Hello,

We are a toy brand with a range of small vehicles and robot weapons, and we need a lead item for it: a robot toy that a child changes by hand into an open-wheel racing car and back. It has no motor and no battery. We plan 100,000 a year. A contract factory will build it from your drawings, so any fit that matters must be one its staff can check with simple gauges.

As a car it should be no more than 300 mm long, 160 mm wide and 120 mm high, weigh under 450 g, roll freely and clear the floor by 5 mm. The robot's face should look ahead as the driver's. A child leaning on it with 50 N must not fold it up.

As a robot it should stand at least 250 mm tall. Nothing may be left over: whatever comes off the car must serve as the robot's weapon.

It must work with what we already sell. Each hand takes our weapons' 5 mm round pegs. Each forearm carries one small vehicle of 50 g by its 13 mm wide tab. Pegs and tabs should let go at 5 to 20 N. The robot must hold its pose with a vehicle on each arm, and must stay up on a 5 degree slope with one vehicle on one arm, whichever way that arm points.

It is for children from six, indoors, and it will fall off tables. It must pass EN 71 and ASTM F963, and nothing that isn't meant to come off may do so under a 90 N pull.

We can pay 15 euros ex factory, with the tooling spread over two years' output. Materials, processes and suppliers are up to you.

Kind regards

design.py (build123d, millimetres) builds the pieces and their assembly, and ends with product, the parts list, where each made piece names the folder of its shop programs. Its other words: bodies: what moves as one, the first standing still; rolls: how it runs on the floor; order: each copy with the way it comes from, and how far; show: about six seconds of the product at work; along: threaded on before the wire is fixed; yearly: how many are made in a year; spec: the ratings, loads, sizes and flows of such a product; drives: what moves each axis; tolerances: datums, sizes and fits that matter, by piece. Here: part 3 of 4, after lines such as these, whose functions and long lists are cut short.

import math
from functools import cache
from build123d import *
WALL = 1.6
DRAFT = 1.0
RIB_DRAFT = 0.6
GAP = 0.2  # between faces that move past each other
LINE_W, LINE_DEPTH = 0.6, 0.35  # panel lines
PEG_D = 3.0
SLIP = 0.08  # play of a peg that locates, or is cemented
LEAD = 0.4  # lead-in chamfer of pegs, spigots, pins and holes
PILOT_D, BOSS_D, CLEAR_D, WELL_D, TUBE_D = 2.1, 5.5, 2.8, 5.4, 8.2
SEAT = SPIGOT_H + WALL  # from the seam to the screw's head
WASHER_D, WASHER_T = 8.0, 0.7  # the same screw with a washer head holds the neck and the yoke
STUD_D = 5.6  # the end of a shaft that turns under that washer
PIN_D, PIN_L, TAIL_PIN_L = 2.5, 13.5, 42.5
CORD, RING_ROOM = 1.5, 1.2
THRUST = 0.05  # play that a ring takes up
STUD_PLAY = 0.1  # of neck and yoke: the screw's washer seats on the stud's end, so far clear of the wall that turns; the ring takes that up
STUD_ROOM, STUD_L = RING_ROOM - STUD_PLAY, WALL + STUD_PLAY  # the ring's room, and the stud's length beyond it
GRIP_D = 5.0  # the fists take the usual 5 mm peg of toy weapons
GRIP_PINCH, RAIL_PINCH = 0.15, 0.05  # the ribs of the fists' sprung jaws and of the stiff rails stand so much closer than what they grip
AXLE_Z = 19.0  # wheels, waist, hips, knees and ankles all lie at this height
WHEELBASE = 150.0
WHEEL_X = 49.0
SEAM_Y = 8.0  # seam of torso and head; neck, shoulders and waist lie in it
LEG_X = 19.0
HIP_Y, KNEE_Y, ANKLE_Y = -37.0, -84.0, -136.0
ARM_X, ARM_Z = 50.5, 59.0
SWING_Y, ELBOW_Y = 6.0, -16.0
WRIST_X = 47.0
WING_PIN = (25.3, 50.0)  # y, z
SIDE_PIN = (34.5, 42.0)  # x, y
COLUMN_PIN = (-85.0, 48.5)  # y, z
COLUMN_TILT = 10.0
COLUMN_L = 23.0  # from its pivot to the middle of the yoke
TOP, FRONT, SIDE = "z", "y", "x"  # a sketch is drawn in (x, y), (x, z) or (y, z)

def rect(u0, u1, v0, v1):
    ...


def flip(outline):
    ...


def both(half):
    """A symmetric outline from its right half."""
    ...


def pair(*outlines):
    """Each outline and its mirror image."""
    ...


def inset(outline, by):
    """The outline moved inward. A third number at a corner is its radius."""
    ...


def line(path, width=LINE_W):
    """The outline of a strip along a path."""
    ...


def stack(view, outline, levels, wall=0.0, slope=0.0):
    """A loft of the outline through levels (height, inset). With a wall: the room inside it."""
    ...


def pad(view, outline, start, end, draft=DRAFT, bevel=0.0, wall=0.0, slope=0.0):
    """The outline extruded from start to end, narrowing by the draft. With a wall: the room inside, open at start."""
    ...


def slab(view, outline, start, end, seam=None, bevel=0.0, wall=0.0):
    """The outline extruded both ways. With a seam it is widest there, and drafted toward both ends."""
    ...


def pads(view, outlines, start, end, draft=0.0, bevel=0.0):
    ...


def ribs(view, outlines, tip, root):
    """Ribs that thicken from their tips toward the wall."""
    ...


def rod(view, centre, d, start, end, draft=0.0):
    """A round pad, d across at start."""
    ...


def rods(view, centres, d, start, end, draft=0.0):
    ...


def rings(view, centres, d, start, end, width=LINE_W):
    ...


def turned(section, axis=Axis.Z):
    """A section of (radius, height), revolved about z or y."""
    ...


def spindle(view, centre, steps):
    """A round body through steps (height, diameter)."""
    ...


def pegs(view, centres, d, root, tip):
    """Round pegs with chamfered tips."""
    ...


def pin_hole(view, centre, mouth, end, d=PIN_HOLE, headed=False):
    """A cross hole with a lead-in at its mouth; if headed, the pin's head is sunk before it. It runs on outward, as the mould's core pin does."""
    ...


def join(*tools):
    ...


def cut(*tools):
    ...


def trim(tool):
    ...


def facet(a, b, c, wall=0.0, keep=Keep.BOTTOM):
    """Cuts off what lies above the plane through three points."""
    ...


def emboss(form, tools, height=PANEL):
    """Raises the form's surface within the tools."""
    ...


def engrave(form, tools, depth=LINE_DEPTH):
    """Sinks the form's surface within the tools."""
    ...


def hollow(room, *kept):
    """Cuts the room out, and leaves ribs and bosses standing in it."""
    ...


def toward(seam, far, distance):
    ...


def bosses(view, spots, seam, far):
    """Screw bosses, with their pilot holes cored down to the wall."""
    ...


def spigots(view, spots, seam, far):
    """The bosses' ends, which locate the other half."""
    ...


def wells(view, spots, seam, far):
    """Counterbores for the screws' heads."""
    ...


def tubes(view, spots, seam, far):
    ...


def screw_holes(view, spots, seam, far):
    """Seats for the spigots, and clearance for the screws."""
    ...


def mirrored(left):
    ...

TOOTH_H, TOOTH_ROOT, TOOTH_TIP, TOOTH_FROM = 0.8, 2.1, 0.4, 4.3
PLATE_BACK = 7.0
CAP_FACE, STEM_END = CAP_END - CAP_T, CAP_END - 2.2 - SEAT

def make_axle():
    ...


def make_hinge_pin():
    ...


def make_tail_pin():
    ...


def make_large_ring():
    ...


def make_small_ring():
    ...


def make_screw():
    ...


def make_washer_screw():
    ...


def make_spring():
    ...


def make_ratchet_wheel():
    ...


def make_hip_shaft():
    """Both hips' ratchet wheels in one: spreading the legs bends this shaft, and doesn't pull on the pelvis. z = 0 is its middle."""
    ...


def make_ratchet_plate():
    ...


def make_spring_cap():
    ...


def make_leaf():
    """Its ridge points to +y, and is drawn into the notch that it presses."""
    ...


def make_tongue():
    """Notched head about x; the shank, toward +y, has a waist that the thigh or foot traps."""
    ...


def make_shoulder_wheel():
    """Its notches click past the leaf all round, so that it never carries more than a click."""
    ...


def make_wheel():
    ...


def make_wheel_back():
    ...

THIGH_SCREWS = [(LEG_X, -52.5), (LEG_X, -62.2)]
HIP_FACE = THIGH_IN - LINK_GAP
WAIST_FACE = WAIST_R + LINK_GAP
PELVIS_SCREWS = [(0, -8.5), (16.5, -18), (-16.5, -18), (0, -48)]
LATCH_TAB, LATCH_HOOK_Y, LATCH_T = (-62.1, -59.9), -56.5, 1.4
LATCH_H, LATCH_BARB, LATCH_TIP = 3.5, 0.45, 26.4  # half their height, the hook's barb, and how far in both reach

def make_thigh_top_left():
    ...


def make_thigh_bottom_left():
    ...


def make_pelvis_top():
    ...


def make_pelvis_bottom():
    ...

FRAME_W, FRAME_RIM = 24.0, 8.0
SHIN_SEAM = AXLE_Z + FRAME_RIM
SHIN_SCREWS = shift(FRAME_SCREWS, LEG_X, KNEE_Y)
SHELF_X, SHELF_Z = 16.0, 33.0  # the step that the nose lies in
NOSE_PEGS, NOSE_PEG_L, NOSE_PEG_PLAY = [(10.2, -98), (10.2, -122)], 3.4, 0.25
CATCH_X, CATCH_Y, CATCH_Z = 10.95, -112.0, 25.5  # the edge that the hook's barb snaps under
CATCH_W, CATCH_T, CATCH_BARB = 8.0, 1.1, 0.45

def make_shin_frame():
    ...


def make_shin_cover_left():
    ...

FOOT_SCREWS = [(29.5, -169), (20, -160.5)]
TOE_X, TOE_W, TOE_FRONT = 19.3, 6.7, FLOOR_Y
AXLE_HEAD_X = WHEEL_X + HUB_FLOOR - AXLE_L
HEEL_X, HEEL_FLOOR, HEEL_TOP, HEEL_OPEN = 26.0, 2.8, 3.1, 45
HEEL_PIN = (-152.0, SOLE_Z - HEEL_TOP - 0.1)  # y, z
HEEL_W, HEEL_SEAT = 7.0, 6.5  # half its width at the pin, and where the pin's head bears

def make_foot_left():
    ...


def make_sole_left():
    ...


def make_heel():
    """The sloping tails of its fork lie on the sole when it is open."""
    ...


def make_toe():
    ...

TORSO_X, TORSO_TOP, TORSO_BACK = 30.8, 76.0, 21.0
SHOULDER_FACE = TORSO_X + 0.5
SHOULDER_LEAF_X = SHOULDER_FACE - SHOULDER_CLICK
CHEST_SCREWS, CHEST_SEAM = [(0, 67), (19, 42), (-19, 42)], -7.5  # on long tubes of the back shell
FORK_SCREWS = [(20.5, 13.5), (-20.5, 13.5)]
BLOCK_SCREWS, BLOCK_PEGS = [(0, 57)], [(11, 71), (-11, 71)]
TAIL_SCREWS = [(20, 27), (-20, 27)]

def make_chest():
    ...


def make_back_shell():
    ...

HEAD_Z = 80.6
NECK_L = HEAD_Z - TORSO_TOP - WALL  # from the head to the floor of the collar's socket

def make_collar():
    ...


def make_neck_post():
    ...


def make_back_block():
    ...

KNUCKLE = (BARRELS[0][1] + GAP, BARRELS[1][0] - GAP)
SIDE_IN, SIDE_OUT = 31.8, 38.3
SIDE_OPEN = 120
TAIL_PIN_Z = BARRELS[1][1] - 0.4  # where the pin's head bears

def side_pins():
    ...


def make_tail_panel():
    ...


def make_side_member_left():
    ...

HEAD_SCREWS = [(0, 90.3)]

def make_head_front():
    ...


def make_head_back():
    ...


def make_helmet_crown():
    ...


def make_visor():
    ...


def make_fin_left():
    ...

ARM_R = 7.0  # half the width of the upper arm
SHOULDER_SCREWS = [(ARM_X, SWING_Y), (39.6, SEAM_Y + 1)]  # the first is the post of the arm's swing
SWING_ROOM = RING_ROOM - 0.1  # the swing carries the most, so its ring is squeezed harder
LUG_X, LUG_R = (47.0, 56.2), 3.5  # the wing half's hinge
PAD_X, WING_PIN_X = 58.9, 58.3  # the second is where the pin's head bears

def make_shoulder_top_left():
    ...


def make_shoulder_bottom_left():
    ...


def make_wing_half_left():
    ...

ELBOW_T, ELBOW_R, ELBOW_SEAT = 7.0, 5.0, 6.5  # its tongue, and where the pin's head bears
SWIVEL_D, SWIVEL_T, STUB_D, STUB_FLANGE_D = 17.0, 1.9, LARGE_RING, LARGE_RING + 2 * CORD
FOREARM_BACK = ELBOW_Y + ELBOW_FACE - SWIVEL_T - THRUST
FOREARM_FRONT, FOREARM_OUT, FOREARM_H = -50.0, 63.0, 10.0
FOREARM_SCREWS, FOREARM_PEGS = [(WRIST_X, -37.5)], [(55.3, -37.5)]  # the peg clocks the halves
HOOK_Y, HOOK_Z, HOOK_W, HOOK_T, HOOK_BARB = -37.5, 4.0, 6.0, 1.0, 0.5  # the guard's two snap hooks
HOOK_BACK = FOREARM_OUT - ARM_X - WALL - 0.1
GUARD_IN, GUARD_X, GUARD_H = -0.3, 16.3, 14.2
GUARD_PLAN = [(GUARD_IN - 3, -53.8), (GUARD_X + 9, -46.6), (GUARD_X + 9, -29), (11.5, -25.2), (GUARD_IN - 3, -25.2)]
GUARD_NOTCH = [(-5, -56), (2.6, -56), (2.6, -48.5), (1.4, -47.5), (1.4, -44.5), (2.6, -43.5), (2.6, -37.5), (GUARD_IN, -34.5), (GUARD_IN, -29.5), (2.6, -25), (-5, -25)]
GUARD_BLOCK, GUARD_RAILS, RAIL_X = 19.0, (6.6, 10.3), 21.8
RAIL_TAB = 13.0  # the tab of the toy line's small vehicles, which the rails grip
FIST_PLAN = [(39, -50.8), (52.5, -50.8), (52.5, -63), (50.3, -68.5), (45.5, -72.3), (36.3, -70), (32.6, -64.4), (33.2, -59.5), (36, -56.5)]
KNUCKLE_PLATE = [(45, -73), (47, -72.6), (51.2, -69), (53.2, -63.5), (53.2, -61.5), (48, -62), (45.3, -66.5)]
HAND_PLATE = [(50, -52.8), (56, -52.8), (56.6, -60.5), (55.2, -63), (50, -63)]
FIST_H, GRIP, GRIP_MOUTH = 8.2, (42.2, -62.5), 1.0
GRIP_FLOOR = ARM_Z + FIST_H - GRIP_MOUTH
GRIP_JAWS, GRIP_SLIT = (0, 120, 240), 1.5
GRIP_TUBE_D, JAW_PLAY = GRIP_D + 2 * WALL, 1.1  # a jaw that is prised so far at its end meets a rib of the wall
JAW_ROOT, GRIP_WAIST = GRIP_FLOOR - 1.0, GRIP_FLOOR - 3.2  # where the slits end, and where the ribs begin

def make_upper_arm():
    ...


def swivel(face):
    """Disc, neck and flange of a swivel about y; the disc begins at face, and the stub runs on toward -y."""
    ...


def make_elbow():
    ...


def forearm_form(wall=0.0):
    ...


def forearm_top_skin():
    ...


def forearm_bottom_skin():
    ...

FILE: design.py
def forearm_inside(far, *screw_ribs):
    hollow(forearm_form(WALL), *screw_ribs)
    for x, face, way in ((ARM_X, FOREARM_BACK, -1), (WRIST_X, FOREARM_FRONT, 1)):  # each end wall is chamfered round its bore, and a wedge at the seam, so that it slides in under the ring
        y, bore, reach = (lambda depth: face + way * depth), STUB_D + GAP, STUB_FLANGE_D / 2 + 0.3
        cut(spindle(FRONT, (x, ARM_Z), [(y(-1), bore), (y(WALL - 0.3), bore), (y(WALL + 0.3), bore + 1.2)]))
        cut(slab(SIDE, [(y(WALL - 0.7), ARM_Z), (y(WALL + 0.2), toward(ARM_Z, far, 2)), (y(WALL + 0.2), ARM_Z)], x - reach, x + reach))
    cut(pad(TOP, rect(37, 41, -41, -34), ARM_Z, toward(ARM_Z, far, 3)))  # combining socket
    cut(pad(TOP, rect(FOREARM_OUT - 3, FOREARM_OUT + 1, HOOK_Y - HOOK_W / 2 - 0.05, HOOK_Y + HOOK_W / 2 + 0.05), ARM_Z, toward(ARM_Z, far, HOOK_Z + 0.05), 0))  # window for the guard's hooks

@cache
def make_forearm_top_left():
    with BuildPart() as top:
        add(forearm_top_skin())
        forearm_inside(80, bosses(TOP, FOREARM_SCREWS, ARM_Z, 80), rods(TOP, FOREARM_PEGS, PEG_D + 0.4, ARM_Z, 80, -RIB_DRAFT))
        join(spigots(TOP, FOREARM_SCREWS, ARM_Z, 80), pegs(TOP, FOREARM_PEGS, PEG_D, ARM_Z, ARM_Z - 3))
    return top.part


@cache
def make_forearm_bottom_left():
    with BuildPart() as bottom:
        add(forearm_bottom_skin())
        forearm_inside(40, tubes(TOP, FOREARM_SCREWS, ARM_Z, 40), [rod(TOP, spot, BOSS_D, ARM_Z, 40, -RIB_DRAFT) - rod(TOP, spot, PEG_D + 2 * SLIP, ARM_Z, 40, RIB_DRAFT) for spot in FOREARM_PEGS])
        cut(screw_holes(TOP, FOREARM_SCREWS, ARM_Z, 40))
    return bottom.part


@cache
def guard_form(wall=0.0):
    with BuildPart() as form:
        join(pad(SIDE, rect(-60, -20, -GUARD_H, GUARD_H), GUARD_IN, GUARD_X, bevel=2.2, wall=wall))
        trim(slab(TOP, GUARD_PLAN, -GUARD_H - 0.1, GUARD_H + 0.1, bevel=2.2, wall=wall))
    return form.part


def hook_pair(section, start, end, draft):
    """A section of (x, distance beyond a hook's outer face), as wide as the hooks, above and below."""
    width = pad(SIDE, rect(HOOK_Y - HOOK_W / 2, HOOK_Y + HOOK_W / 2, -10, 10), start, end, draft)
    return [width & pad(FRONT, [(x, side * (HOOK_Z + v)) for x, v in section], -60, -20, 0) for side in (1, -1)]


def hook_windows():
    """They lie in two of the grooves, and let the mould shape the backs of the barbs."""
    return hook_pair([(24, -0.15), (HOOK_BACK, 0), (HOOK_BACK, 0.95), (24, 1.1)], 10, 25, -RIB_DRAFT)


@cache
def guard_skin():
    low, high = GUARD_RAILS
    marks = [line([(12, y), (16.5, y)], 0.8) for y in (-31, -33.5, -36, -42, -44.5)] + [line([(4, -29), (7, -36), (4, -41)], 0.5), line([(10.5, -46), (8.5, -46), (8.5, -42.5)], 0.5)]
    grooves = (-4.5, -2.7, -0.9, 0.9, 2.7, 4.5)
    with BuildPart() as guard:
        add(guard_form())
        join(pad(SIDE, rect(-47.8, -29.2, -high + 0.4, high - 0.4), GUARD_X - 1, GUARD_BLOCK))
        join([pad(SIDE, rect(-48.2, -28.8, side * low, side * high), GUARD_X - 1, RAIL_X, bevel=0.7) for side in (1, -1)])  # rails for the small vehicles
        join([pad(SIDE, rect(y - 0.7, y + 0.7, side * (RAIL_TAB - RAIL_PINCH) / 2, side * (low + 1.2)), GUARD_BLOCK - 0.1, RAIL_X - 0.3, 0, LEAD)
              for y in (-44.5, -32.5) for side in (1, -1)])  # grip ribs
        cut(pads(SIDE, [rect(-49, -28, z - 0.4, z + 0.4) for z in grooves], GUARD_BLOCK - 0.6, 25))
        cut(pads(SIDE, [rect(*end, z - 0.4, z + 0.4) for z in grooves for end in ((-49, -47.3), (-29.7, -28))], GUARD_X + 0.1, 25))  # they run on round its ends
        cut(rods(SIDE, [(y, side * (low + high) / 2) for y in (-45.8, -31.2) for side in (1, -1)], 1.4, RAIL_X - 0.5, 25))
        for side in (1, -1):
            engrave(guard_form, pads(TOP, marks, side * 12.5, side * 20) + rings(TOP, [(4.8, -46)], 4.6, side * 12.5, side * 20, 0.5))
        cut(hook_windows())
    return guard.part


def guard_hooks():
    """Each has a shallow lead-in and a square back: the guard goes on with about 12 N, and a blade in its windows frees it."""
    root, back = GUARD_BLOCK - 1.5, HOOK_BACK
    section = [(root, -HOOK_T - 0.15), (root, HOOK_BARB), (back - 0.5, HOOK_BARB), (back - 1.9, -0.15), (back - 1.9, -HOOK_T)]
    return [hook.cut(*hook_windows()) for hook in hook_pair(section, root, 5, RIB_DRAFT)]


def make_guard():
    face = FOREARM_OUT - ARM_X
    with BuildPart() as guard:
        add(guard_skin())
        cut(pad(SIDE, rect(-60, -20, -FOREARM_H - 0.6, FOREARM_H + 0.6), GUARD_IN, face + GAP), pad(TOP, GUARD_NOTCH, -20, 20, 0))
        cut(pad(SIDE, rect(-47.3, -28.3, -FOREARM_H, FOREARM_H), face, GUARD_X - WALL), pad(SIDE, rect(-46, -31, -7.5, 7.5), face, GUARD_BLOCK - 1.9))
        join(guard_hooks(), ribs(SIDE, [rect(-46.3, -30, side * 6.6, side * 7.8) for side in (1, -1)], face - 0.1, GUARD_BLOCK - 1.5))  # the ribs bear on the forearm
        join(ribs(SIDE, [rect(y - 0.5, y + 0.5, side * (FOREARM_H + 0.12), side * (FOREARM_H + 1.2)) for y in (-45.5, -30) for side in (1, -1)], 3.2, face + GAP + 0.1))  # and these centre it
    return guard.part


@cache
def fist_form(wall=0.0):
    if wall:
        return pad(TOP, inset(FIST_PLAN, 0.6), ARM_Z - FIST_H, ARM_Z + FIST_H, bevel=1.6, wall=wall)
    fingers = [(0, 0), (3.9, 0.07), (4.2, 0.35), (FIST_H - 1.6, 0.4)]
    return stack(TOP, FIST_PLAN, [(ARM_Z - FIST_H, 0.9), (ARM_Z - FIST_H + 0.5, 0.45)] + [(ARM_Z - h, by) for h, by in fingers[2:0:-1]] + [(ARM_Z + h, by) for h, by in fingers] + [(ARM_Z + FIST_H, 1.6)])


def grip_bore():
    """It clears a peg but for three ribs, which pinch it and have a lead-in at both ends."""
    low, crest, clear = ARM_Z - FIST_H, GRIP_D - GRIP_PINCH, GRIP_D + GAP
    grips = [Pos(*GRIP) * Rot(0, 0, angle) * pad(TOP, rect(1, 4, -0.7, 0.7), GRIP_WAIST, low - 1) for angle in GRIP_JAWS]
    bore = spindle(TOP, GRIP, [(low, clear + 1.5 * GAP), (GRIP_WAIST, clear), (GRIP_FLOOR, clear + 2 * GAP)])
    return [bore.cut(*grips), spindle(TOP, GRIP, [(low, clear + 2 * GAP), (low + 1, crest), (GRIP_WAIST - LEAD, crest), (GRIP_WAIST, clear)])]


def grip_slits():
    slit = pad(TOP, rect(1.5, GRIP_D, -GRIP_SLIT / 2, GRIP_SLIT / 2), JAW_ROOT, ARM_Z - FIST_H, -RIB_DRAFT)
    return [Pos(*GRIP) * Rot(0, 0, angle + 60) * slit for angle in GRIP_JAWS]


def jaw_stops():
    stop = pad(TOP, rect(GRIP_TUBE_D / 2 + JAW_PLAY, 10, -0.5, 0.5), ARM_Z - FIST_H, 80, -RIB_DRAFT)
    return [Pos(*GRIP) * Rot(0, 0, angle) * stop for angle in GRIP_JAWS]


@cache
def fist_skin():
    x, y = GRIP
    mouth = [(x + 4.2 * math.cos(a), y + 4.2 * math.sin(a)) for a in (math.radians(22.5 + 45 * k) for k in range(8))]
    top = ARM_Z + FIST_H
    with BuildPart() as fist:
        add(fist_form())
        join(slab(TOP, HAND_PLATE, ARM_Z - 4.8, ARM_Z + 4.8, seam=ARM_Z, bevel=1.0), slab(TOP, KNUCKLE_PLATE, ARM_Z - FIST_H, top + 0.4, seam=ARM_Z, bevel=0.7))
        join(swivel(0).rotate(Axis.Z, 180).translate((WRIST_X, FOREARM_FRONT - THRUST - SWIVEL_T, ARM_Z)))
        cut(pad(TOP, mouth, top - GRIP_MOUTH, top + 1, -20), pad(TOP, line([(x, y), (31, y + 1)], 1.8), top - 0.6, top + 1, 0))  # the thumb's gap
        cut(rings(TOP, [(49.5, -55.7)], 3.2, top - LINE_DEPTH, top + 1), pads(TOP, [line([(x - 2.5, y - 4), (38, -68.5)]), line([(39.5, -54), (43.5, -57.5)]), line([(46.5, -58.5), (51, -59)])], top - LINE_DEPTH, top + 1))
        cut(grip_bore())
    return fist.part


def wrist_core():
    return rod(FRONT, (WRIST_X, ARM_Z), STUB_D - 2 * WALL, FOREARM_FRONT - 1, FOREARM_FRONT + 25, -RIB_DRAFT)


@cache
def make_fist_left():
    with BuildPart() as fist:
        add(fist_skin())
        hollow(fist_form(WALL), rod(TOP, GRIP, GRIP_TUBE_D, ARM_Z - FIST_H, 80, -DRAFT), jaw_stops())
        cut(grip_slits(), wrist_core(), pad(TOP, rect(52.6, 54.8, -60.8, -54.5), ARM_Z - FIST_H, ARM_Z + 3.2))
    return fist.part


# ---------------------------------------------------------------- nose, front wing and yoke

NOSE_RIM, NOSE_FOOT = SHELF_Z, 21.0
ROOF_SLOPE, ROOF_Z = 0.29, 29.6 + 200 * 0.29  # the nose's ridge, carried on to y = 0
NOSE_PLAN = both([(4.4, -200.8), (8, -198.7), (9.2, -192), (12, -160), (13, -143), (13.9, -131), (15.6, -121), (15.6, -101), (11, -96.5)])
NOSE_SIDE = [(-215, 5), (-215, 22), (-193, ROOF_Z - 193 * ROOF_SLOPE), (-104, ROOF_Z - 104 * ROOF_SLOPE), (-85, ROOF_Z - 104 * ROOF_SLOPE), (-85, 5)]
ROOF = [(-17, 7), (-12, 1.2), (-4, 0), (4, 0), (12, 1.2), (17, 7)]
COWL, COWL_H = both([(3.5, -128), (15.4, -120.2), (15.4, -101.5), (12, -94.5)]), 2.0
DOME = both([(14.5, 5), (13.8, 58.4, 12.5)])
DOME_LEVELS = [(-106, 0), (-92, 0), (-86, 0.6), (-81, 1.9), (-76, 4.6)]
NOSE_BACK = -76.5
SCOOP, SCOOP_SLOPE = both([(3.8, -100.3), (6.2, -92), (5.3, -85)]), 0.25
STRIPES = [[(6.2, -126.8), (13.8, -122), (12.8, -131.3), (7.8, -134)],
           [(7.8, -134.6), (12.8, -131.9), (11, -160), (8.3, -192.7), (5.2, -192.7), (5.2, -172), (6.8, -169), (6.8, -164), (4.6, -156.5), (5.2, -145.5), (7.5, -144)],
           [(5.2, -193.3), (8.1, -193.3), (7.2, -198.2), (4.4, -199.8)]]
BLADE = both([(3.2, -191), (4.4, -186), (4.4, -168)])
ARROW = both([(3.8, -134.3), (5, -131), (3.4, -121), (2.2, -113)])
TIP, TIP_Z, TIP_SLOPE = both([(2.3, -207.5, 2.2), (3.5, -189)]), 34.6, 0.44  # its top at y = -190
NOSE_SCREWS = [((0, -95), 47.0), ((0, -138), 38.0)]  # and the height of each seam
WING_SCREWS = [(0, -178), (0, -191)]
WING_SLOPE, WING_Z = 0.3, 30 + 180 * 0.3  # the front wing's top, carried on to y = 0
WING_DEPTH, WING_FOOT = 10.0, 9.5
LEADING = both([(0, -213.3), (27.5, -206.3), (41, -194.6), (62, -192), (62, -160)])
TRAILING = both([(54, -220), (54, -176.5), (47, -177), (37.3, -176.3), (27.3, -187.4), (11, -187.4), (6.5, -173)])
END_IN, END_OUT = 53.0, 56.0
END_PLAN = [(END_IN, -194.8), (END_OUT, -194.8, 1.2), (END_OUT, -169.7, 1.2), (END_IN, -169.7)]
END_TOP = [(-197, 5), (-197, 31), (-193, 33.6), (-172.5, 39.5), (-168, 36), (-168, 5)]
END_HEEL = 19.0
END_FOOT = [(-200, 5), (-200, 15.3), (-186, 15.3), (-178, END_HEEL), (-168, END_HEEL), (-168, 5)]
BUMP = [(53.8, -192), (57.8, -191), (60.8, -183), (60.8, -171.5), (53.8, -171)]
FLOOR_TOP = NOSE_RIM + WALL
FLOOR_PLAN = both([(8.8, -164), (11, -143), (11.8, -131), (13.5, -121), (13.5, -102.6), (11.9, -101.8), (11.9, -87), (10.3, -81)])
# The grip by which a fist holds the nose hangs between the shins. Its shoulder seats in the fist's mouth, and is so low that the folded yoke clears the guard
HANDLE, HANDLE_D, HANDLE_L, HANDLE_PEG_L = (0, -103), 7.0, 21.5, 5.5
COLUMN_D = 8.0
CHEEK_X = (COLUMN_D / 2 + 0.4, PIN_L / 2)
COLUMN_FOLD, COLUMN_PILOT = 90, 9.0
YOKE_T = 4.0  # half its thickness
YOKE = both([(8, -13), (23, -10.5), (31, -4), (31.3, 8.5), (28.3, 13), (28.3, 17.5), (22.7, 17.5), (22, 14.5)])
YOKE_WINDOW = [(17.5, 8.7), (23.5, 8.7), (25.6, 5.5), (25.6, -2), (22, -4.3), (18.7, -1.5), (17.5, 4)]
YOKE_BUTTONS, YOKE_SCREEN = [(12.8, 3.2), (-12.8, 3.2)], both([(8, 6.3), (10.5, 12.3)])
YOKE_SEAT = 0.4  # of its screw


def wing_z(y):
    return WING_Z + WING_SLOPE * y


def on_roof(outline, height, bevel=0.0):
    """A pad that follows the slope of the nose."""
    return pad(TOP, outline, ROOF_Z - 1.2, ROOF_Z + height, 3, bevel, slope=ROOF_SLOPE)


@cache
def nose_form(wall=0.0):
    with BuildPart() as form:
        join(pad(TOP, NOSE_PLAN, NOSE_FOOT, 70, RIB_DRAFT, wall=wall) & stack(SIDE, NOSE_SIDE, ROOF, wall))
        join(pad(TOP, COWL, NOSE_FOOT, 70, RIB_DRAFT, wall=wall) & stack(SIDE, NOSE_SIDE, ROOF, wall).translate((0, 0, COWL_H)))
        join(pad(TOP, rect(-20, 20, -104, NOSE_BACK), NOSE_FOOT, 70, wall=wall) & stack(FRONT, DOME, DOME_LEVELS, wall))
        cut(pad(TOP, inset(rect(-3.3, 3.3, -113, -99), -wall), ROOF_Z - 0.2 - wall, ROOF_Z + 5, -DRAFT, slope=ROOF_SLOPE))  # bed of the piston
        join(pad(TOP, SCOOP, 56, 63.5 + 86 * SCOOP_SLOPE, 2, bevel=1.3, wall=wall, slope=SCOOP_SLOPE) & pad(TOP, rect(-20, 20, -110, -80), 50, 70, 0))
    return form.part


def blade_tip():
    with BuildPart() as tip:
        join(pad(TOP, TIP, 100, TIP_Z + 190 * TIP_SLOPE, slope=TIP_SLOPE))
        fillet(tip.faces().sort_by(Axis.Z)[-1].edges().sort_by(Axis.Y)[:-1], 1.8)
    return tip.part


@cache
def nose_skin():
    ridge = Plane((0, 0, ROOF_Z), x_dir=(1, 0, 0), z_dir=(0, -ROOF_SLOPE, 1))
    marks = pair(line([(11, -110), (10.8, -117.5)]), line([(5, -115), (5, -111), (8, -112.5), (8, -117)]), [(7, -99.8), (9.6, -96.3), (12, -97), (13.3, -101.5), (11.3, -104.3)])
    with BuildPart() as nose:
        add(nose_form())
        emboss(nose_form, pads(TOP, pair(*STRIPES), 27, 70) + pads(TOP, pair(rect(7.4, 8.6, -93.5, -81), rect(10.4, 11.4, -93.5, -82.5)), 45, 70))
        join(pad(TOP, BLADE, ROOF_Z - 1.2, ROOF_Z + 1.9, bevel=(1.6, 1.6), slope=ROOF_SLOPE), blade_tip() & pad(TOP, rect(-9, 9, -210, -180), NOSE_FOOT, 50, 0))
        join(on_roof(both([(4.8, -169.3), (6.2, -167), (4.8, -164.5)]), 2.6, 0.7), on_roof(both([(3.8, -165), (3.3, -157), (1.1, -155), (1.1, -144)]), 0.7))  # clamp and shaft of the arrow
        join(on_roof(rect(-1.8, 1.8, -145, -133), 1.6, 0.5), on_roof(ARROW, 3.2, 0.8))
        join([on_roof(rect(-1.6, 1.6, y - 0.45, y + 0.45), 1.1) for y in (-146, -147.4, -148.8)])  # collars of the shaft
        cut([pad(TOP, outline, ROOF_Z + floor, ROOF_Z + 5, 0, slope=ROOF_SLOPE) for outline, floor in (
            (rect(-0.7, 0.7, -174.5, -171), 1.5), (rect(-0.7, 0.7, -163.3, -160.3), 0.3), (both([(0, -130.3), (1.3, -129.2), (1.3, -127)]), 2.8))])  # sunk marks on blade, shaft and arrow
        cut(pads(TOP, pair(*(rect(14.95, 17, y - 0.35, y + 0.35) for y in (-111.5, -113, -114.5, -116))), 44, 70, -RIB_DRAFT))  # louvres in the cowl's flanks
        join([ridge * rod(FRONT, (0, -0.4), d, -125, -95) & pad(TOP, rect(-5, 5, y0, y1), ROOF_Z - 1, ROOF_Z + 5, slope=ROOF_SLOPE)
              for d, y0, y1 in ((3.4, -114, -110), (4.8, -111.3, -105), (3.6, -106, -99))])  # piston
        engrave(nose_form, pads(TOP, marks, 48, 70) + rods(TOP, both([(11, -107.5), (10.7, -120)]), 1.5, 48, 70) + [pad(TOP, rect(-0.9, 0.9, -94, -89), 58, 70, 0)], 0.45)
    return nose.part


def in_column(shape):
    return Pos(0, *COLUMN_PIN) * Rot(COLUMN_TILT, 0, 0) * shape


def wing_boss_z(y):
    """Where the nose's boss meets the front wing."""
    return wing_z(y) - 4.5


def under_nose():
    """All below the nose's rim, which lies on the front wing and on the shins."""
    return slab(SIDE, [(-240, 0), (-240, wing_z(-240)), ((NOSE_RIM - WING_Z) / WING_SLOPE, NOSE_RIM), (-50, NOSE_RIM), (-50, 0)], -40, 40)


def make_nose():
    slot = in_column(pad(FRONT, both([(COLUMN_D / 2 + 0.6, -30), (COLUMN_D / 2 + 0.15, COLUMN_D / 2 + 0.1, COLUMN_D / 2)]), 4.5, 20, 0))  # its top stops the column
    with BuildPart() as nose:
        add(nose_skin())
        cut(under_nose())
        hollow(nose_form(WALL), *(bosses(TOP, [spot], seam, 70) for spot, seam in NOSE_SCREWS))
        join(*(spigots(TOP, [spot], seam, 70) for spot, seam in NOSE_SCREWS))
        join([boss & nose_form(WALL / 2) for x, y in WING_SCREWS for boss in bosses(TOP, [(x, y)], wing_boss_z(y), 50)])
        cut(pad(TOP, rect(-2, 2, -132, -124), ROOF_Z - 3, ROOF_Z + 1.4, slope=ROOF_SLOPE), pad(TOP, rect(-0.8, 0.8, -205, -197), 105, TIP_Z + 190 * TIP_SLOPE - 1.8, slope=TIP_SLOPE))  # cored arrow and tip
        cut(slot, pad(TOP, rect(-COLUMN_D / 2 - 0.6, COLUMN_D / 2 + 0.6, -80.5, -70), NOSE_RIM, 47))
    return nose.part


def catch_windows():
    """They let the mould shape the backs of the barbs."""
    face = CATCH_X - 0.05
    width = pad(TOP, rect(-20, 20, CATCH_Y - CATCH_W / 2, CATCH_Y + CATCH_W / 2), CATCH_Z - 2, FLOOR_TOP + 1, -RIB_DRAFT)
    return [width & pad(FRONT, section, -130, -100, 0) for section in pair([(face, CATCH_Z), (face + 1, CATCH_Z - 1), (face + 1.1, FLOOR_TOP + 1), (face - 0.1, FLOOR_TOP + 1)])]


def catch_hooks():
    """Each barb has a lead-in and a back of 45 degrees, so the nose peels off by its wing."""
    face, tip, root = CATCH_X - 0.05, CATCH_Z - 2.2, NOSE_RIM + 0.5
    section = [(face - CATCH_T - 0.1, root), (face - CATCH_T, tip), (face - 0.4, tip), (face + CATCH_BARB, CATCH_Z - 0.7), (face + CATCH_BARB, root)]
    width = pad(TOP, rect(-20, 20, CATCH_Y - CATCH_W / 2, CATCH_Y + CATCH_W / 2), root, tip, RIB_DRAFT)
    return [(width & pad(FRONT, side, -130, -100, 0)).cut(*catch_windows()) for side in pair(section)]


def handle_core():
    shoulder = NOSE_RIM - HANDLE_L
    return spindle(TOP, HANDLE, [(FLOOR_TOP + 1, 4.5), (shoulder + WALL, 4), (shoulder + WALL, 2.3), (shoulder - HANDLE_PEG_L, 2.2)])


def cheek_hole():
    return pin_hole(SIDE, COLUMN_PIN, CHEEK_X[1], -CHEEK_X[1] - 1, headed=True)


@cache
def nose_floor_skin():
    y, z = COLUMN_PIN
    with BuildPart() as floor:
        join(pad(TOP, FLOOR_PLAN, NOSE_RIM, FLOOR_TOP))
        join(ribs(TOP, pair(rect(*CHEEK_X, y - 3.5, y + 3.5)), z + 3.2, FLOOR_TOP - 0.5), *(tubes(TOP, [spot], seam, FLOOR_TOP - 0.5) for spot, seam in NOSE_SCREWS))
        join([pad(TOP, side, FLOOR_TOP, z - 4) for side in pair(rect(CHEEK_X[0] + 1, CHEEK_X[1] + 3.2, y - 0.8, y + 0.8))])
        cut(*(screw_holes(TOP, [spot], seam, NOSE_RIM) for spot, seam in NOSE_SCREWS))
        cut(pad(TOP, rect(-COLUMN_D / 2 - GAP, COLUMN_D / 2 + GAP, y - 1.9, -70), NOSE_RIM, FLOOR_TOP, 0))  # its end stops the folded column
        cut(catch_windows(), handle_core())
    return floor.part


def make_nose_floor():
    shoulder = NOSE_RIM - HANDLE_L
    with BuildPart() as floor:
        add(nose_floor_skin())
        join(pegs(TOP, NOSE_PEGS + flip(NOSE_PEGS), PEG_D, NOSE_RIM, NOSE_RIM - NOSE_PEG_L), catch_hooks())
        join(rod(TOP, HANDLE, HANDLE_D, shoulder, NOSE_RIM, -DRAFT), pegs(TOP, [HANDLE], GRIP_D, shoulder, shoulder - HANDLE_PEG_L))
        cut(handle_core(), cheek_hole(), *(wells(TOP, [spot], seam, NOSE_RIM) for spot, seam in NOSE_SCREWS))
    return floor.part


@cache
def front_wing_form(wall=0.0):
    steps = [(WING_Z - 26, -0.35), (WING_Z - 6.2, 0), (WING_Z - 5.8, 0.7), (WING_Z, 4.6)]
    with BuildPart() as form:
        join(stack(TOP, LEADING, [steps[0], steps[1], steps[3]] if wall else steps, wall, WING_SLOPE))
        trim(pad(TOP, TRAILING, WING_FOOT, 50, wall=wall))
    return form.part


@cache
def bump_form(wall=0.0):
    with BuildPart() as form:
        join(pad(TOP, BUMP, WING_FOOT, 40, wall=wall))
        facet((56, -172, 30.5), (56, -186, 30), (60.5, -172, 26), wall)
        facet((56, -184, 30), (56, -191, 22), (60.5, -178, 26.3), wall)
    return form.part


@cache
def front_wing_skin():
    vane = [(44, -171.8), (45.4, -171), (54.2, -180.5), (54.2, -183)]
    with BuildPart() as wing:
        add(front_wing_form())
        end = pad(TOP, END_PLAN, WING_FOOT, 45, RIB_DRAFT) & slab(SIDE, END_TOP, END_IN - 0.1, END_OUT + 0.1, bevel=1.1)
        join(end, end.mirror(Plane.YZ), bump_form(), bump_form().mirror(Plane.YZ), pads(TOP, pair(vane), WING_FOOT, 34.3, RIB_DRAFT))
        engrave(front_wing_form, pads(TOP, pair(line([(5.6, -211), (7, -208.6), (26.2, -203.7), (37.6, -193.8), (39, -195.2)]), line([(41.5, -192.4), (52.4, -191)])), 12, 40)
                + rods(TOP, both([(7, -204.5), (23.5, -200.5), (36.3, -182), (46.5, -179.3)]), 1.4, 20, 40))
        cut([rod(TOP, (x, y), BOSS_D + GAP, wing_boss_z(y), 40, -DRAFT) for x, y in WING_SCREWS])
    return wing.part


def make_front_wing():
    with BuildPart() as wing:
        add(front_wing_skin())
        cut(pad(TOP, rect(-60, 60, -220, -160), 0, WING_Z - WING_DEPTH, 0, slope=WING_SLOPE) & pad(TOP, rect(-END_IN - 0.3, END_IN + 0.3, -225, -155), 0, 40, RIB_DRAFT))
        cut([slab(SIDE, END_FOOT, side * (END_IN - 0.2), side * 70) for side in (1, -1)])
        hollow(front_wing_form(WALL), [rod(TOP, (x, y), BOSS_D + GAP + 2 * 1.3, wing_boss_z(y) - WALL, 40, -DRAFT) for x, y in WING_SCREWS], ribs(TOP, pair(rect(26, 27, -220, -170)), WING_FOOT, 40))
        pocket = bump_form(WALL) & pad(TOP, rect(END_OUT - 1, 70, -200, -160), 0, 40, RIB_DRAFT)
        cut(pocket, pocket.mirror(Plane.YZ), rods(TOP, WING_SCREWS, CLEAR_D, 10, 40))
    return wing.part


def column_core():
    return rod(FRONT, (0, 0), COLUMN_D - 2 * WALL - 0.4, COLUMN_L + YOKE_SEAT - COLUMN_PILOT, -25, -RIB_DRAFT)


def make_column():
    """It stands about its pivot, and runs toward +y."""
    shoulder, end = COLUMN_L - YOKE_T - STUD_ROOM, COLUMN_L + YOKE_SEAT
    with BuildPart() as column:
        join(turned([(0, -3), (COLUMN_D / 2 - 0.05, -3), (COLUMN_D / 2 + 0.1, 0), (COLUMN_D / 2 + 0.1, shoulder), (STUD_D / 2, shoulder),
                     (STUD_D / 2, end - LEAD), (STUD_D / 2 - LEAD, end), (0, end)], Axis.Y))
        cut(column_core(), rod(FRONT, (0, 0), PILOT_D, end, end - COLUMN_PILOT, RIB_DRAFT), [pin_hole(SIDE, (0, 0), way * COLUMN_D / 2, 0) for way in (1, -1)])
    return column.part


@cache
def yoke_form(wall=0.0):
    """It stands about its own middle; its closed face looks at the driver, toward +y."""
    with BuildPart() as form:
        join(pad(FRONT, YOKE, -YOKE_T, YOKE_T, bevel=1.0, wall=wall))
        cut(pads(FRONT, pair(inset(YOKE_WINDOW, -wall)), -YOKE_T - 4, YOKE_T + 1, -DRAFT))
    return form.part


@cache
def yoke_skin():
    with BuildPart() as yoke:
        add(yoke_form())
        join(pads(FRONT, [rect(x - w, x + w, 13, 15.2) for x, w in ((-17, 1.5), (-12.5, 1), (0, 7.5), (12.5, 1), (17, 1.5))], -YOKE_T, YOKE_T - 1.2, DRAFT))
        join(pad(FRONT, YOKE_SCREEN, YOKE_T - 0.5, YOKE_T + 1, bevel=0.5), pad(FRONT, rect(-9, 9, -10.8, -8), YOKE_T - 0.5, YOKE_T + 0.8, 0))
        join(rods(FRONT, YOKE_BUTTONS, 7.4, YOKE_T - 0.5, YOKE_T + 1.2, 10), rods(FRONT, both([(7.8, -1.2), (9, -5.3)]), 2.8, YOKE_T - 0.5, YOKE_T + 1, 10), rod(FRONT, (0, 0), 11.4, YOKE_T - 0.5, YOKE_T + 0.8, 10))
        cut(rings(FRONT, YOKE_BUTTONS, 4.8, YOKE_T + 0.7, 10), rod(FRONT, (0, 0), WASHER_D + 2 * GAP, YOKE_SEAT - STUD_PLAY, 10, -DRAFT))
        cut(pad(FRONT, inset(YOKE_SCREEN, 1.3), YOKE_T + 0.5, 10, 0))
        engrave(yoke_form, pads(FRONT, pair(*(rect(27, 32, z - 0.4, z + 0.4) for z in (-3, -1, 1, 3, 5, 7))), 1, 10), 0.4)  # ribbed grips
    return yoke.part


def make_yoke():
    with BuildPart() as yoke:
        add(yoke_skin())
        hollow(yoke_form(WALL), rod(FRONT, (0, 0), WASHER_D + 3.2, -YOKE_T, 10, -RIB_DRAFT), pad(FRONT, rect(-23, 23, 11.5, 20), -YOKE_T, 10, -RIB_DRAFT),
               [rod(FRONT, spot, 7.4, -YOKE_T, 10, -RIB_DRAFT) - rod(FRONT, spot, 5.2, -YOKE_T, 10, RIB_DRAFT) for spot in YOKE_BUTTONS])
        cut(rod(FRONT, (0, 0), STUD_D + GAP, YOKE_SEAT, -YOKE_T, -RIB_DRAFT))
    return yoke.part


# ---------------------------------------------------------------- right-hand pieces


def make_thigh_top_right():
    return mirrored(make_thigh_top_left())


def make_thigh_bottom_right():
    return mirrored(make_thigh_bottom_left())


def make_shin_cover_right():
    return mirrored(make_shin_cover_left())


def make_foot_right():
    return mirrored(make_foot_left())


def make_sole_right():
    return mirrored(make_sole_left())


def make_side_member_right():
    return mirrored(make_side_member_left())


def make_fin_right():
    return mirrored(make_fin_left())


def make_shoulder_top_right():
    return mirrored(make_shoulder_top_left())


def make_shoulder_bottom_right():
    return mirrored(make_shoulder_bottom_left())


def make_wing_half_right():
    return mirrored(make_wing_half_left())


def make_forearm_top_right():
    return mirrored(make_forearm_top_left())


def make_forearm_bottom_right():
    return mirrored(make_forearm_bottom_left())


def make_fist_right():
    return mirrored(make_fist_left())


# ---------------------------------------------------------------- assembly

X, Y, Z = Vector(1, 0, 0), Vector(0, 1, 0), Vector(0, 0, 1)
SIDES = {"left": 1, "right": -1}
ALONG_COLUMN = Y.rotate(Axis.X, COLUMN_TILT)
YOKE_AT = Vector(0, *COLUMN_PIN) + ALONG_COLUMN * COLUMN_L
KNEE_PIN_X = LEG_X - FRAME_W / 2


def stand(origin, z=Z, x=None):
    """Places a piece with its own z and x along these directions."""
    return Location(Plane(origin, x_dir=x, z_dir=z))


def from_below(spots, z, side=1):
    return [stand((side * x, y, z), -Z) for x, y in spots]


def from_behind(spots, y):
    return [stand((x, y, z), Y) for x, z in spots]


RATCHETS = [stand((side * HIP_FACE, HIP_Y, AXLE_Z), X * side, Z) for side in SIDES.values()] + [stand((WAIST_FACE, SEAM_Y, AXLE_Z), -X, Z)]  # hips, then waist
SCREWS = {
    **{f"{hand} {link}": from_below(spots, seam - SEAT, side) for hand, side in SIDES.items() for link, spots, seam in (
        ("thigh", THIGH_SCREWS, AXLE_Z), ("shin", SHIN_SCREWS, SHIN_SEAM), ("foot", FOOT_SCREWS, AXLE_Z), ("shoulder", SHOULDER_SCREWS, ARM_Z), ("forearm", FOREARM_SCREWS, ARM_Z))},
    "pelvis": from_below(PELVIS_SCREWS, AXLE_Z - SEAT),
    "torso": from_behind(CHEST_SCREWS, CHEST_SEAM + SEAT) + from_behind(FORK_SCREWS, SEAM_Y + SEAT),
    "back block": from_behind(BLOCK_SCREWS, TORSO_BACK + WALL),
    "tail": from_behind(TAIL_SCREWS, TORSO_BACK + WALL),
    "head": from_behind(HEAD_SCREWS, SEAM_Y + SEAT),
    "nose": [stand((*spot, seam - SEAT), -Z) for spot, seam in NOSE_SCREWS],
    "front wing": [stand((x, y, wing_boss_z(y) - WALL), -Z) for x, y in WING_SCREWS],
    **{f"{name} ratchet": [place * Pos(0, 0, STEM_END + SEAT)] for name, place in zip(("left hip", "right hip", "waist"), RATCHETS)},
}
WASHER_SCREWS = from_below([(0, SEAM_Y)], HEAD_Z - NECK_L - STUD_L) + [stand(YOKE_AT + ALONG_COLUMN * YOKE_SEAT, ALONG_COLUMN)]  # neck, yoke
WHEELS = [stand((side * WHEEL_X, y, AXLE_Z), X * side, Z) for y in (-WHEELBASE, 0) for side in SIDES.values()]  # front, then rear
AXLES = [stand((side * x, y, AXLE_Z), X * -side) for x, y in ((AXLE_HEAD_X, -WHEELBASE), (AXLE_HEAD_X, 0), (KNEE_PIN_X, KNEE_Y), (KNEE_PIN_X, ANKLE_Y)) for side in SIDES.values()]
HINGE_PINS = [stand((side * x, y, z), X * side * way) for way, x, y, z in ((1, ARM_X + ELBOW_SEAT, ELBOW_Y, ARM_Z), (1, WING_PIN_X, *WING_PIN), (-1, HEEL_X - HEEL_SEAT, *HEEL_PIN))
              for side in SIDES.values()] + [stand((CHEEK_X[1], *COLUMN_PIN), X)]  # elbows, wings, heels, column
LARGE_RINGS = [stand((side * x, y, z), axis) for x, y, z, axis in (
    (ARM_X, FOREARM_BACK - WALL - RING_ROOM / 2, ARM_Z, Y), (WRIST_X, FOREARM_FRONT + WALL + RING_ROOM / 2, ARM_Z, Y), (ARM_X, SWING_Y, ARM_Z + ARM_R + SWING_ROOM / 2, Z))
    for side in SIDES.values()]  # forearms, wrists, swings
SMALL_RINGS = [stand((0, SEAM_Y, HEAD_Z - NECK_L + STUD_ROOM / 2)), stand(YOKE_AT - ALONG_COLUMN * (YOKE_T + STUD_ROOM / 2), ALONG_COLUMN)]  # neck, yoke
TONGUES = [Pos(side * LEG_X, y, AXLE_Z) * Rot(0, 0, turn) for y, turn in ((KNEE_Y, 0), (ANKLE_Y, 180)) for side in SIDES.values()]
LEAVES = TONGUES + [Pos(side * SHOULDER_LEAF_X, SEAM_Y, ARM_Z) * Rot(0, 0, 180) for side in SIDES.values()]

if __name__ == "__main__":
    axle, hinge_pin, screw, spring, leaf, tongue = make_axle(), make_hinge_pin(), make_screw(), make_spring(), make_leaf(), make_tongue()
    wheel, wheel_back, spring_cap, ratchet_plate, shoulder_wheel = make_wheel(), make_wheel_back(), make_spring_cap(), make_ratchet_plate(), make_shoulder_wheel()
    shin_frame, toe, upper_arm, elbow, guard = make_shin_frame(), make_toe(), make_upper_arm(), make_elbow(), make_guard()
    heel, tail_pin, large_ring, small_ring, washer_screw = make_heel(), make_tail_pin(), make_large_ring(), make_small_ring(), make_washer_screw()
    assembly = Compound(children=[
        Pos() * make_chest(),  # Chest-1
        Pos() * make_back_shell(),  # Back shell-1
        Pos() * make_collar(),  # Collar-1
        Pos() * make_back_block(),  # Back block-1
        Pos() * make_tail_panel(),  # Tail panel-1
        Pos() * make_side_member_left(),  # Side member left-1
        Pos() * make_side_member_right(),  # Side member right-1
        stand((0, SEAM_Y, HEAD_Z), -Z, X) * make_neck_post(),  # Neck post-1
        Pos() * make_head_front(),  # Head front-1
        Pos() * make_head_back(),  # Head back-1
        Pos() * make_helmet_crown(),  # Helmet crown-1
        Pos() * make_visor(),  # Visor-1
        Pos() * make_fin_left(),  # Fin left-1
        Pos() * make_fin_right(),  # Fin right-1
        *[stand((side * SHOULDER_FACE, SEAM_Y, ARM_Z), X * -side, Z * side) * shoulder_wheel for side in SIDES.values()],  # Shoulder wheel
        Pos() * make_shoulder_top_left(),  # Shoulder top left-1
        Pos() * make_shoulder_top_right(),  # Shoulder top right-1
        Pos() * make_shoulder_bottom_left(),  # Shoulder bottom left-1
        Pos() * make_shoulder_bottom_right(),  # Shoulder bottom right-1
        Pos() * make_wing_half_left(),  # Wing half left-1
        Pos() * make_wing_half_right(),  # Wing half right-1
        *[Pos(side * ARM_X, SWING_Y, ARM_Z) * upper_arm for side in SIDES.values()],  # Upper arm
        *[Pos(side * ARM_X, ELBOW_Y, ARM_Z) * elbow for side in SIDES.values()],  # Elbow
        Pos() * make_forearm_top_left(),  # Forearm top left-1
        Pos() * make_forearm_top_right(),  # Forearm top right-1
        Pos() * make_forearm_bottom_left(),  # Forearm bottom left-1
        Pos() * make_forearm_bottom_right(),  # Forearm bottom right-1
        *[stand((side * ARM_X, 0, ARM_Z), Z * side, X * side) * guard for side in SIDES.values()],  # Guard
        Pos() * make_fist_left(),  # Fist left-1
        Pos() * make_fist_right(),  # Fist right-1
        Pos() * make_pelvis_top(),  # Pelvis top-1
        Pos() * make_pelvis_bottom(),  # Pelvis bottom-1
        stand((0, HIP_Y, AXLE_Z), X, Z) * make_hip_shaft(),  # Hip shaft-1
        RATCHETS[2] * make_ratchet_wheel(),  # Ratchet wheel-1
        *[place * ratchet_plate for place in RATCHETS],  # Ratchet plate
        *[place * Pos(0, 0, PLATE_BACK) * spring for place in RATCHETS],  # Spring
        *[place * spring_cap for place in RATCHETS],  # Spring cap
        Pos() * make_thigh_top_left(),  # Thigh top left-1
        Pos() * make_thigh_top_right(),  # Thigh top right-1
        Pos() * make_thigh_bottom_left(),  # Thigh bottom left-1
        Pos() * make_thigh_bottom_right(),  # Thigh bottom right-1
        *[place * tongue for place in TONGUES],  # Tongue
        *[place * leaf for place in LEAVES],  # Leaf
        *[Pos(side * LEG_X, KNEE_Y, AXLE_Z) * shin_frame for side in SIDES.values()],  # Shin frame
        Pos() * make_shin_cover_left(),  # Shin cover left-1
        Pos() * make_shin_cover_right(),  # Shin cover right-1
        Pos() * make_foot_left(),  # Foot left-1
        Pos() * make_foot_right(),  # Foot right-1
        Pos() * make_sole_left(),  # Sole left-1
        Pos() * make_sole_right(),  # Sole right-1
        *[Pos((side - 1) * TOE_X, 0, 0) * toe for side in SIDES.values()],  # Toe
        *[Pos(side * HEEL_X, *HEEL_PIN) * heel for side in SIDES.values()],  # Heel
        *[place * wheel for place in WHEELS],  # Wheel
        *[place * wheel_back for place in WHEELS],  # Wheel back
        Pos() * make_nose(),  # Nose-1
        Pos() * make_nose_floor(),  # Nose floor-1
        Pos() * make_front_wing(),  # Front wing-1
        in_column(Pos()) * make_column(),  # Column-1
        in_column(Pos(0, COLUMN_L, 0)) * make_yoke(),  # Yoke-1
        *[place * axle for place in AXLES],  # Axle
        *[place * hinge_pin for place in HINGE_PINS],  # Hinge pin
        *[Pos(x, y, TAIL_PIN_Z) * tail_pin for x, y in side_pins()],  # Tail pin
        *[place * large_ring for place in LARGE_RINGS],  # Large ring
        *[place * small_ring for place in SMALL_RINGS],  # Small ring
        *[place * screw for places in SCREWS.values() for place in places],  # Screw
        *[place * washer_screw for place in WASHER_SCREWS],  # Washer screw
    ])


# ---------------------------------------------------------------- product

PURPLE, GREY, DARK, BLACK, WHITE, BLUE = "#43278f plastic", "#66696e plastic", "#404247 plastic", "black plastic", "white plastic", "#1238a8 plastic"
ABS_PIECES = {
    PURPLE: ["Chest", "Back shell", "Tail panel", "Pelvis top", "Pelvis bottom", "Guard", "Nose", "Nose floor",
             *(f"{name} {hand}" for name in ("Side member", "Wing half", "Shin cover", "Foot", "Sole") for hand in SIDES)],
    GREY: ["Collar", "Back block", "Upper arm", "Elbow", *(f"{name} {hand}" for name in ("Forearm top", "Forearm bottom", "Fist") for hand in SIDES)],
    DARK: ["Head front", "Head back", "Shin frame", "Heel", *(f"{name} {hand}" for name in ("Shoulder top", "Shoulder bottom", "Thigh top", "Thigh bottom") for hand in SIDES)],
    BLACK: ["Wheel", "Wheel back", "Toe", "Front wing", "Column", "Yoke"],
    WHITE: ["Helmet crown", "Fin left", "Fin right"],
    BLUE: ["Visor"],
}
NECK_TURN, WING_TURN, NOSE_LIFT = 30, 98, 160
SHOULDER_TURN = (-177, 114)  # at both ends the arm lies against the opened side member
HOOK_BEND = 4  # degrees that a snap hook can bend
OPENED = {f"{hand} side": SIDE_OPEN for hand in SIDES}
BARED = {"nose": NOSE_LIFT}
STANDING = {**OPENED, **BARED, "waist": 90}
BRAKE_EYES = {"Elbow": [(ELBOW_T / 4, 0, 0)], "Column": [(side * (COLUMN_D / 2 - 1), 0, 0) for side in SIDES.values()],
              "Tail panel": [(*spot, KNUCKLE[0] + 2) for spot in side_pins()],
              **{f"Shoulder bottom {hand}": [(side * x, *WING_PIN) for x in (LUG_X[0] + 1, LUG_X[1] - 1)] for hand, side in SIDES.items()},
              **{f"Sole {hand}": [(side * HEEL_X, *HEEL_PIN)] for hand, side in SIDES.items()}}


def gauged(spots, d, band):
    return {"features": [{"at": list(spot), "d": d, "size": list(band)} for spot in spots]}


def made(name, material, finish, **more):
    return {name: {"folder": name.lower().replace(" ", "_"), "material": material, "finish": finish, **more}}


def screws(*groups):
    owners = [group for group, places in SCREWS.items() for _ in places]
    return [f"Screw-{k}" for k, group in enumerate(owners, 1) if group in groups]


def hinge(name, on, moves, at, axis, travel=None, held=None, **more):
    return {"name": name, "type": "hinge", "on": on, "moves": moves, "at": list(at), "axis": list(axis),
            **({"range": list(travel)} if travel else {}), **({"holds_by": list(held)} if held else {}), **more}


def stops(joint, *ends):
    return [{"joint": joint, "at": at, "between": between} for at, *between in ends]


def put(copies, way=None, travel=40):
    return {"put": [copies] if isinstance(copies, str) else copies, **({"from": list(way), "travel": travel} if way else {})}


def stretched_on(rings):
    return {"put": rings, "in_place": "opened"}


def group(name, *steps):
    return {"group": name, "steps": list(steps)}


def hook(name, piece, catch, corners, root, axis):
    """A snap hook bends about its root as its barb rides over the catch."""
    box = [[pick(pair) for pair in zip(*corners)] for pick in (min, max)]
    return {"limbs": [{"name": name, "of": piece, "box": box, "at": list(root), "axis": list(axis), "range": [0, HOOK_BEND]}],
            "followers": [{"joint": name, "between": [name, catch], "toward": -1}]}


def ratchet_stack(name, k, way):
    """Plate, spring and cap go onto the stem, and the screw draws the spring up."""
    return [put(f"Ratchet plate-{k}", way, 20), put(f"Spring-{k}", way, 20), put(f"Spring cap-{k}", way, 10), put(screws(f"{name} ratchet"), way, 15)]


def ratchet(name, k, housing, wheel, carrier, way):
    """The plate of a face ratchet rides up the wheel's teeth, against its spring."""
    place, plate = RATCHETS[k - 1], f"{name} plate"
    at = lambda z: list((place * Pos(0, 0, z)).position)
    return {
        "bodies": {plate: [f"Ratchet plate-{k}"]},
        "joints": [{"name": plate, "type": "slide", "on": housing, "moves": plate, "at": at(PLATE_BACK), "axis": list(way), "range": [0, TOOTH_H + GAP]}],
        "followers": [{"joint": plate, "between": [f"Ratchet plate-{k}", wheel], "toward": -1}],
        "springs": [{"copy": f"Spring-{k}", "from": [plate, at(PLATE_BACK)], "to": [carrier, at(CAP_FACE)]}],
    }


def road_wheel(name, k, carrier):
    out = X * (1 if k % 2 else -1)
    return {
        "bodies": {name: [f"Wheel-{k}", f"Wheel back-{k}", f"Axle-{k}"]},
        "joins": [[f"Wheel back-{k}", f"Wheel-{k}", "glue"], [f"Axle-{k}", f"Wheel-{k}", "press"]],  # solvent cement and a knurl
        "joints": [hinge(name, carrier, name, WHEELS[k - 1].position, X)],
        "order": [group(name, put(f"Wheel-{k}"), put(f"Wheel back-{k}", -out, 15), *[put(f"Axle-{k}", -out, 20)] * ("front" in name))],  # a front wheel goes into its foot with its axle pressed home
    }


def leg(hand, k):
    side, out = SIDES[hand], X * SIDES[hand]
    thigh, shin, foot, hip, knee, ankle = (f"{hand} {name}" for name in ("thigh", "shin", "foot", "hip", "knee", "ankle"))
    top, bottom, cover, upper, sole = (f"{name} {hand}-1" for name in ("Thigh top", "Thigh bottom", "Shin cover", "Foot", "Sole"))
    frame, toe, heel, plate, heel_pin = f"Shin frame-{k}", f"Toe-{k}", f"{hand} heel", f"Heel-{k}", f"Hinge pin-{k + 4}"
    tongues, leaves, pins = ([f"{name}-{k + first}", f"{name}-{k + first + 2}"] for name, first in (("Tongue", 0), ("Leaf", 0), ("Axle", 4)))
    at = lambda y: (side * LEG_X, y, AXLE_Z)
    return {
        "bodies": {thigh: [top, bottom, tongues[0], *screws(thigh)], shin: [frame, cover, *leaves, *pins, *screws(shin)], foot: [upper, sole, toe, tongues[1], *screws(foot)],
                   heel: [plate, heel_pin]},
        "joins": [[toe, upper, "glue"], [heel_pin, plate, "press"], *([pin, frame, "press"] for pin in pins)],  # the toe is cemented on its pegs
        "joints": [hinge(hip, "pelvis", thigh, at(HIP_Y), X, (-90, 90), (f"Ratchet plate-{k}", "Hip shaft-1"), after=STANDING, lifted=True),
                   hinge(knee, thigh, shin, at(KNEE_Y), X, (0, 90), (leaves[0], tongues[0]), after=STANDING, lifted=True),
                   hinge(ankle, shin, foot, at(ANKLE_Y), X, (0, 90), (leaves[1], tongues[1]), after=BARED, lifted=True),
                   hinge(heel, foot, heel, (side * HEEL_X, *HEEL_PIN), X, (0, HEEL_OPEN), (heel_pin, sole), lifted=True)],
        "stops": stops(hip, (-90, top, "Pelvis top-1"), (90, bottom, "Pelvis bottom-1")) + stops(knee, (0, cover, top), (90, frame, bottom)) + stops(ankle, (0, upper, cover), (90, sole, frame))
                 + stops(heel, (0, plate, sole), (HEEL_OPEN, plate, sole)),
        "bends": [list(pair) for pair in zip(leaves, tongues)],
        "order": [group(foot, put(sole), put([tongues[1]], Z), put(f"@{hand} front wheel", Z), put(upper, Z), put(screws(foot), -Z), put(toe, Z), put(plate, -Z), put(heel_pin, -out)),
                  group(f"{hand} lower leg", put(frame), put(leaves, Z), put(tongues[0], Y), put(f"@{foot}", -Y), put(pins, -out))],
        "onto hips": [put(bottom, -Z), put(f"@{hand} lower leg", Z), put(top, Z), put(screws(thigh), -Z), put(cover, Z, 50), put(screws(shin), -Z)],
    }


def arm(hand, k):
    side, out = SIDES[hand], X * SIDES[hand]
    shoulder, upper, elbow, forearm, fist, wing, swing, wrist = (f"{hand} {name}" for name in ("shoulder", "upper arm", "elbow", "forearm", "fist", "wing", "swing", "wrist"))
    cap, block, top, bottom, hand_piece, half = (f"{name} {hand}-1" for name in ("Shoulder top", "Shoulder bottom", "Forearm top", "Forearm bottom", "Fist", "Wing half"))
    wheel, link, tongue, guard, elbow_pin = (f"{name}-{k}" for name in ("Shoulder wheel", "Upper arm", "Elbow", "Guard", "Hinge pin"))
    leaf, wing_pin, member = f"Leaf-{k + 4}", f"Hinge pin-{k + 2}", f"Side member {hand}-1"
    rings = [f"Large ring-{k + first}" for first in (0, 2, 4)]
    lowered = {f"{hand} side": SIDE_OPEN, shoulder: 90}
    return {
        "bodies": {shoulder: [block, cap, wheel, *screws(shoulder)], upper: [link, elbow_pin, rings[2]], elbow: [tongue, rings[0]],
                   forearm: [top, bottom, guard, *screws(forearm)], fist: [hand_piece, rings[1]], wing: [half, wing_pin]},
        "joins": [[elbow_pin, link, "press"], [wing_pin, half, "press"], [guard, top, "snap"], [guard, bottom, "snap"], [leaf, "Back shell-1", "clamp"]],
        "joints": [hinge(shoulder, "torso", shoulder, (side * SHOULDER_FACE, SEAM_Y, ARM_Z), X, SHOULDER_TURN, (leaf, wheel), after={f"{hand} side": SIDE_OPEN}, lifted=True),
                   hinge(wing, shoulder, wing, (side * ARM_X, *WING_PIN), -X, (0, WING_TURN), (wing_pin, block), after=lowered, lifted=True),
                   hinge(swing, shoulder, upper, (side * ARM_X, SWING_Y, ARM_Z), Z * side, (0, 90), (rings[2], cap)),
                   hinge(elbow, upper, elbow, (side * ARM_X, ELBOW_Y, ARM_Z), -X, (0, 90), (elbow_pin, tongue), after={**lowered, wing: 90}, lifted=True),
                   hinge(forearm, elbow, forearm, (side * ARM_X, FOREARM_BACK, ARM_Z), Y * side, held=(rings[0], top), after={swing: 90}),
                   hinge(wrist, forearm, fist, (side * WRIST_X, FOREARM_FRONT, ARM_Z), Y * side, held=(rings[1], top), after={swing: 90})],
        "stops": stops(shoulder, (SHOULDER_TURN[0], top, member), (SHOULDER_TURN[1], hand_piece, member)) + stops(wing, (0, half, cap), (WING_TURN, half, block))
                 + stops(swing, (0, link, block), (90, link, block)) + stops(elbow, (0, tongue, link), (90, tongue, link)),
        "bends": [[leaf, wheel]],
        "tools": [{"on": hand_piece, "at": [side * GRIP[0], GRIP[1], ARM_Z], "payload_kg": 0.05}],
        "order": [group(elbow, put(tongue), stretched_on(rings[:1])), group(fist, put(hand_piece), stretched_on(rings[1:2])),
                  group(forearm, put(bottom), put(f"@{elbow}", Z), put(f"@{fist}", Z), put(top, Z), put(screws(forearm), -Z), put(guard, out), put(link, Y), put(elbow_pin, out)),
                  group(f"{hand} arm", put(block), put(f"@{forearm}", Z), put(rings[2], Z), put(wheel, Z), put(cap, Z), put(screws(shoulder), -Z))],
    }


def side_member(hand, k):
    side, name, member, pin = SIDES[hand], f"{hand} side", f"Side member {hand}-1", f"Tail pin-{k}"
    root = SIDE_OUT - WALL
    return {
        **hook(f"{hand} side hook", member, f"Thigh top {hand}-1", ((side * (LATCH_TIP - 1), LATCH_HOOK_Y - 2, AXLE_Z - LATCH_H - 1), (side * (root - 0.2), LATCH_HOOK_Y + 2, AXLE_Z + LATCH_H + 0.5)),
               (side * root, LATCH_HOOK_Y + LATCH_BARB - LATCH_T / 2, AXLE_Z), Z * side),
        "bodies": {name: [member, pin]},
        "joins": [[pin, member, "press"]],
        "joints": [hinge(name, "torso", name, (side * SIDE_PIN[0], SIDE_PIN[1], AXLE_Z), Z * side, (0, SIDE_OPEN), (pin, "Tail panel-1"), lifted=True)],
        "stops": stops(name, (0, member, "Tail panel-1"), (SIDE_OPEN, member, "Tail panel-1")),
        "order": [group(name, put(member), put(f"Axle-{k + 2}", X * -side), put(f"@{hand} rear wheel", X * side))],
    }


def trunk():
    head = ["Head front-1", "Head back-1"]
    return {
        "bodies": {"torso": ["Chest-1", "Back shell-1"],
                   "pelvis": ["Pelvis top-1", "Pelvis bottom-1", "Hip shaft-1", "Spring-1", "Spring-2", "Spring cap-1", "Spring cap-2",
                              *screws("pelvis", "left hip ratchet", "right hip ratchet")],
                   "head": [*head, "Neck post-1", "Small ring-1", "Helmet crown-1", "Visor-1", "Fin left-1", "Fin right-1", "Washer screw-1", *screws("head")]},
        "joins": [["Visor-1", "Head front-1", "snap"],
                  *([pegged, half, "glue"] for pegged in ("Helmet crown-1", "Fin left-1", "Fin right-1") for half in head)],  # cemented on their pegs
        "joints": [hinge("waist", "torso", "pelvis", (0, SEAM_Y, AXLE_Z), X, (0, 90), ("Ratchet plate-3", "Ratchet wheel-1"), after=OPENED, lifted=True),
                   hinge("neck", "torso", "head", (0, SEAM_Y, HEAD_Z), Z, (-NECK_TURN, NECK_TURN), ("Small ring-1", "Collar-1"))],
        "stops": stops("waist", (0, "Pelvis top-1", "Chest-1"), (90, "Pelvis bottom-1", "Back shell-1")) + stops("neck", (-NECK_TURN, "Fin right-1", "Back block-1"), (NECK_TURN, "Fin left-1", "Back block-1")),
        "order": [group("head", put("Head back-1"), put("Neck post-1", -Y), put("Head front-1", -Y), put(screws("head"), Y), put("Visor-1", -Y),
                        put("Fin left-1", X), put("Fin right-1", -X), put("Helmet crown-1", Z)),
                  group("collar", put("Collar-1"), put("Small ring-1", Z), put("@head", Z), put("Washer screw-1", -Z)),
                  group("waist ratchet", put("Ratchet wheel-1"), *ratchet_stack("waist", 3, -X)),
                  group("hips", put("Hip shaft-1"), *ratchet_stack("left hip", 1, X), *ratchet_stack("right hip", 2, -X))],
    }
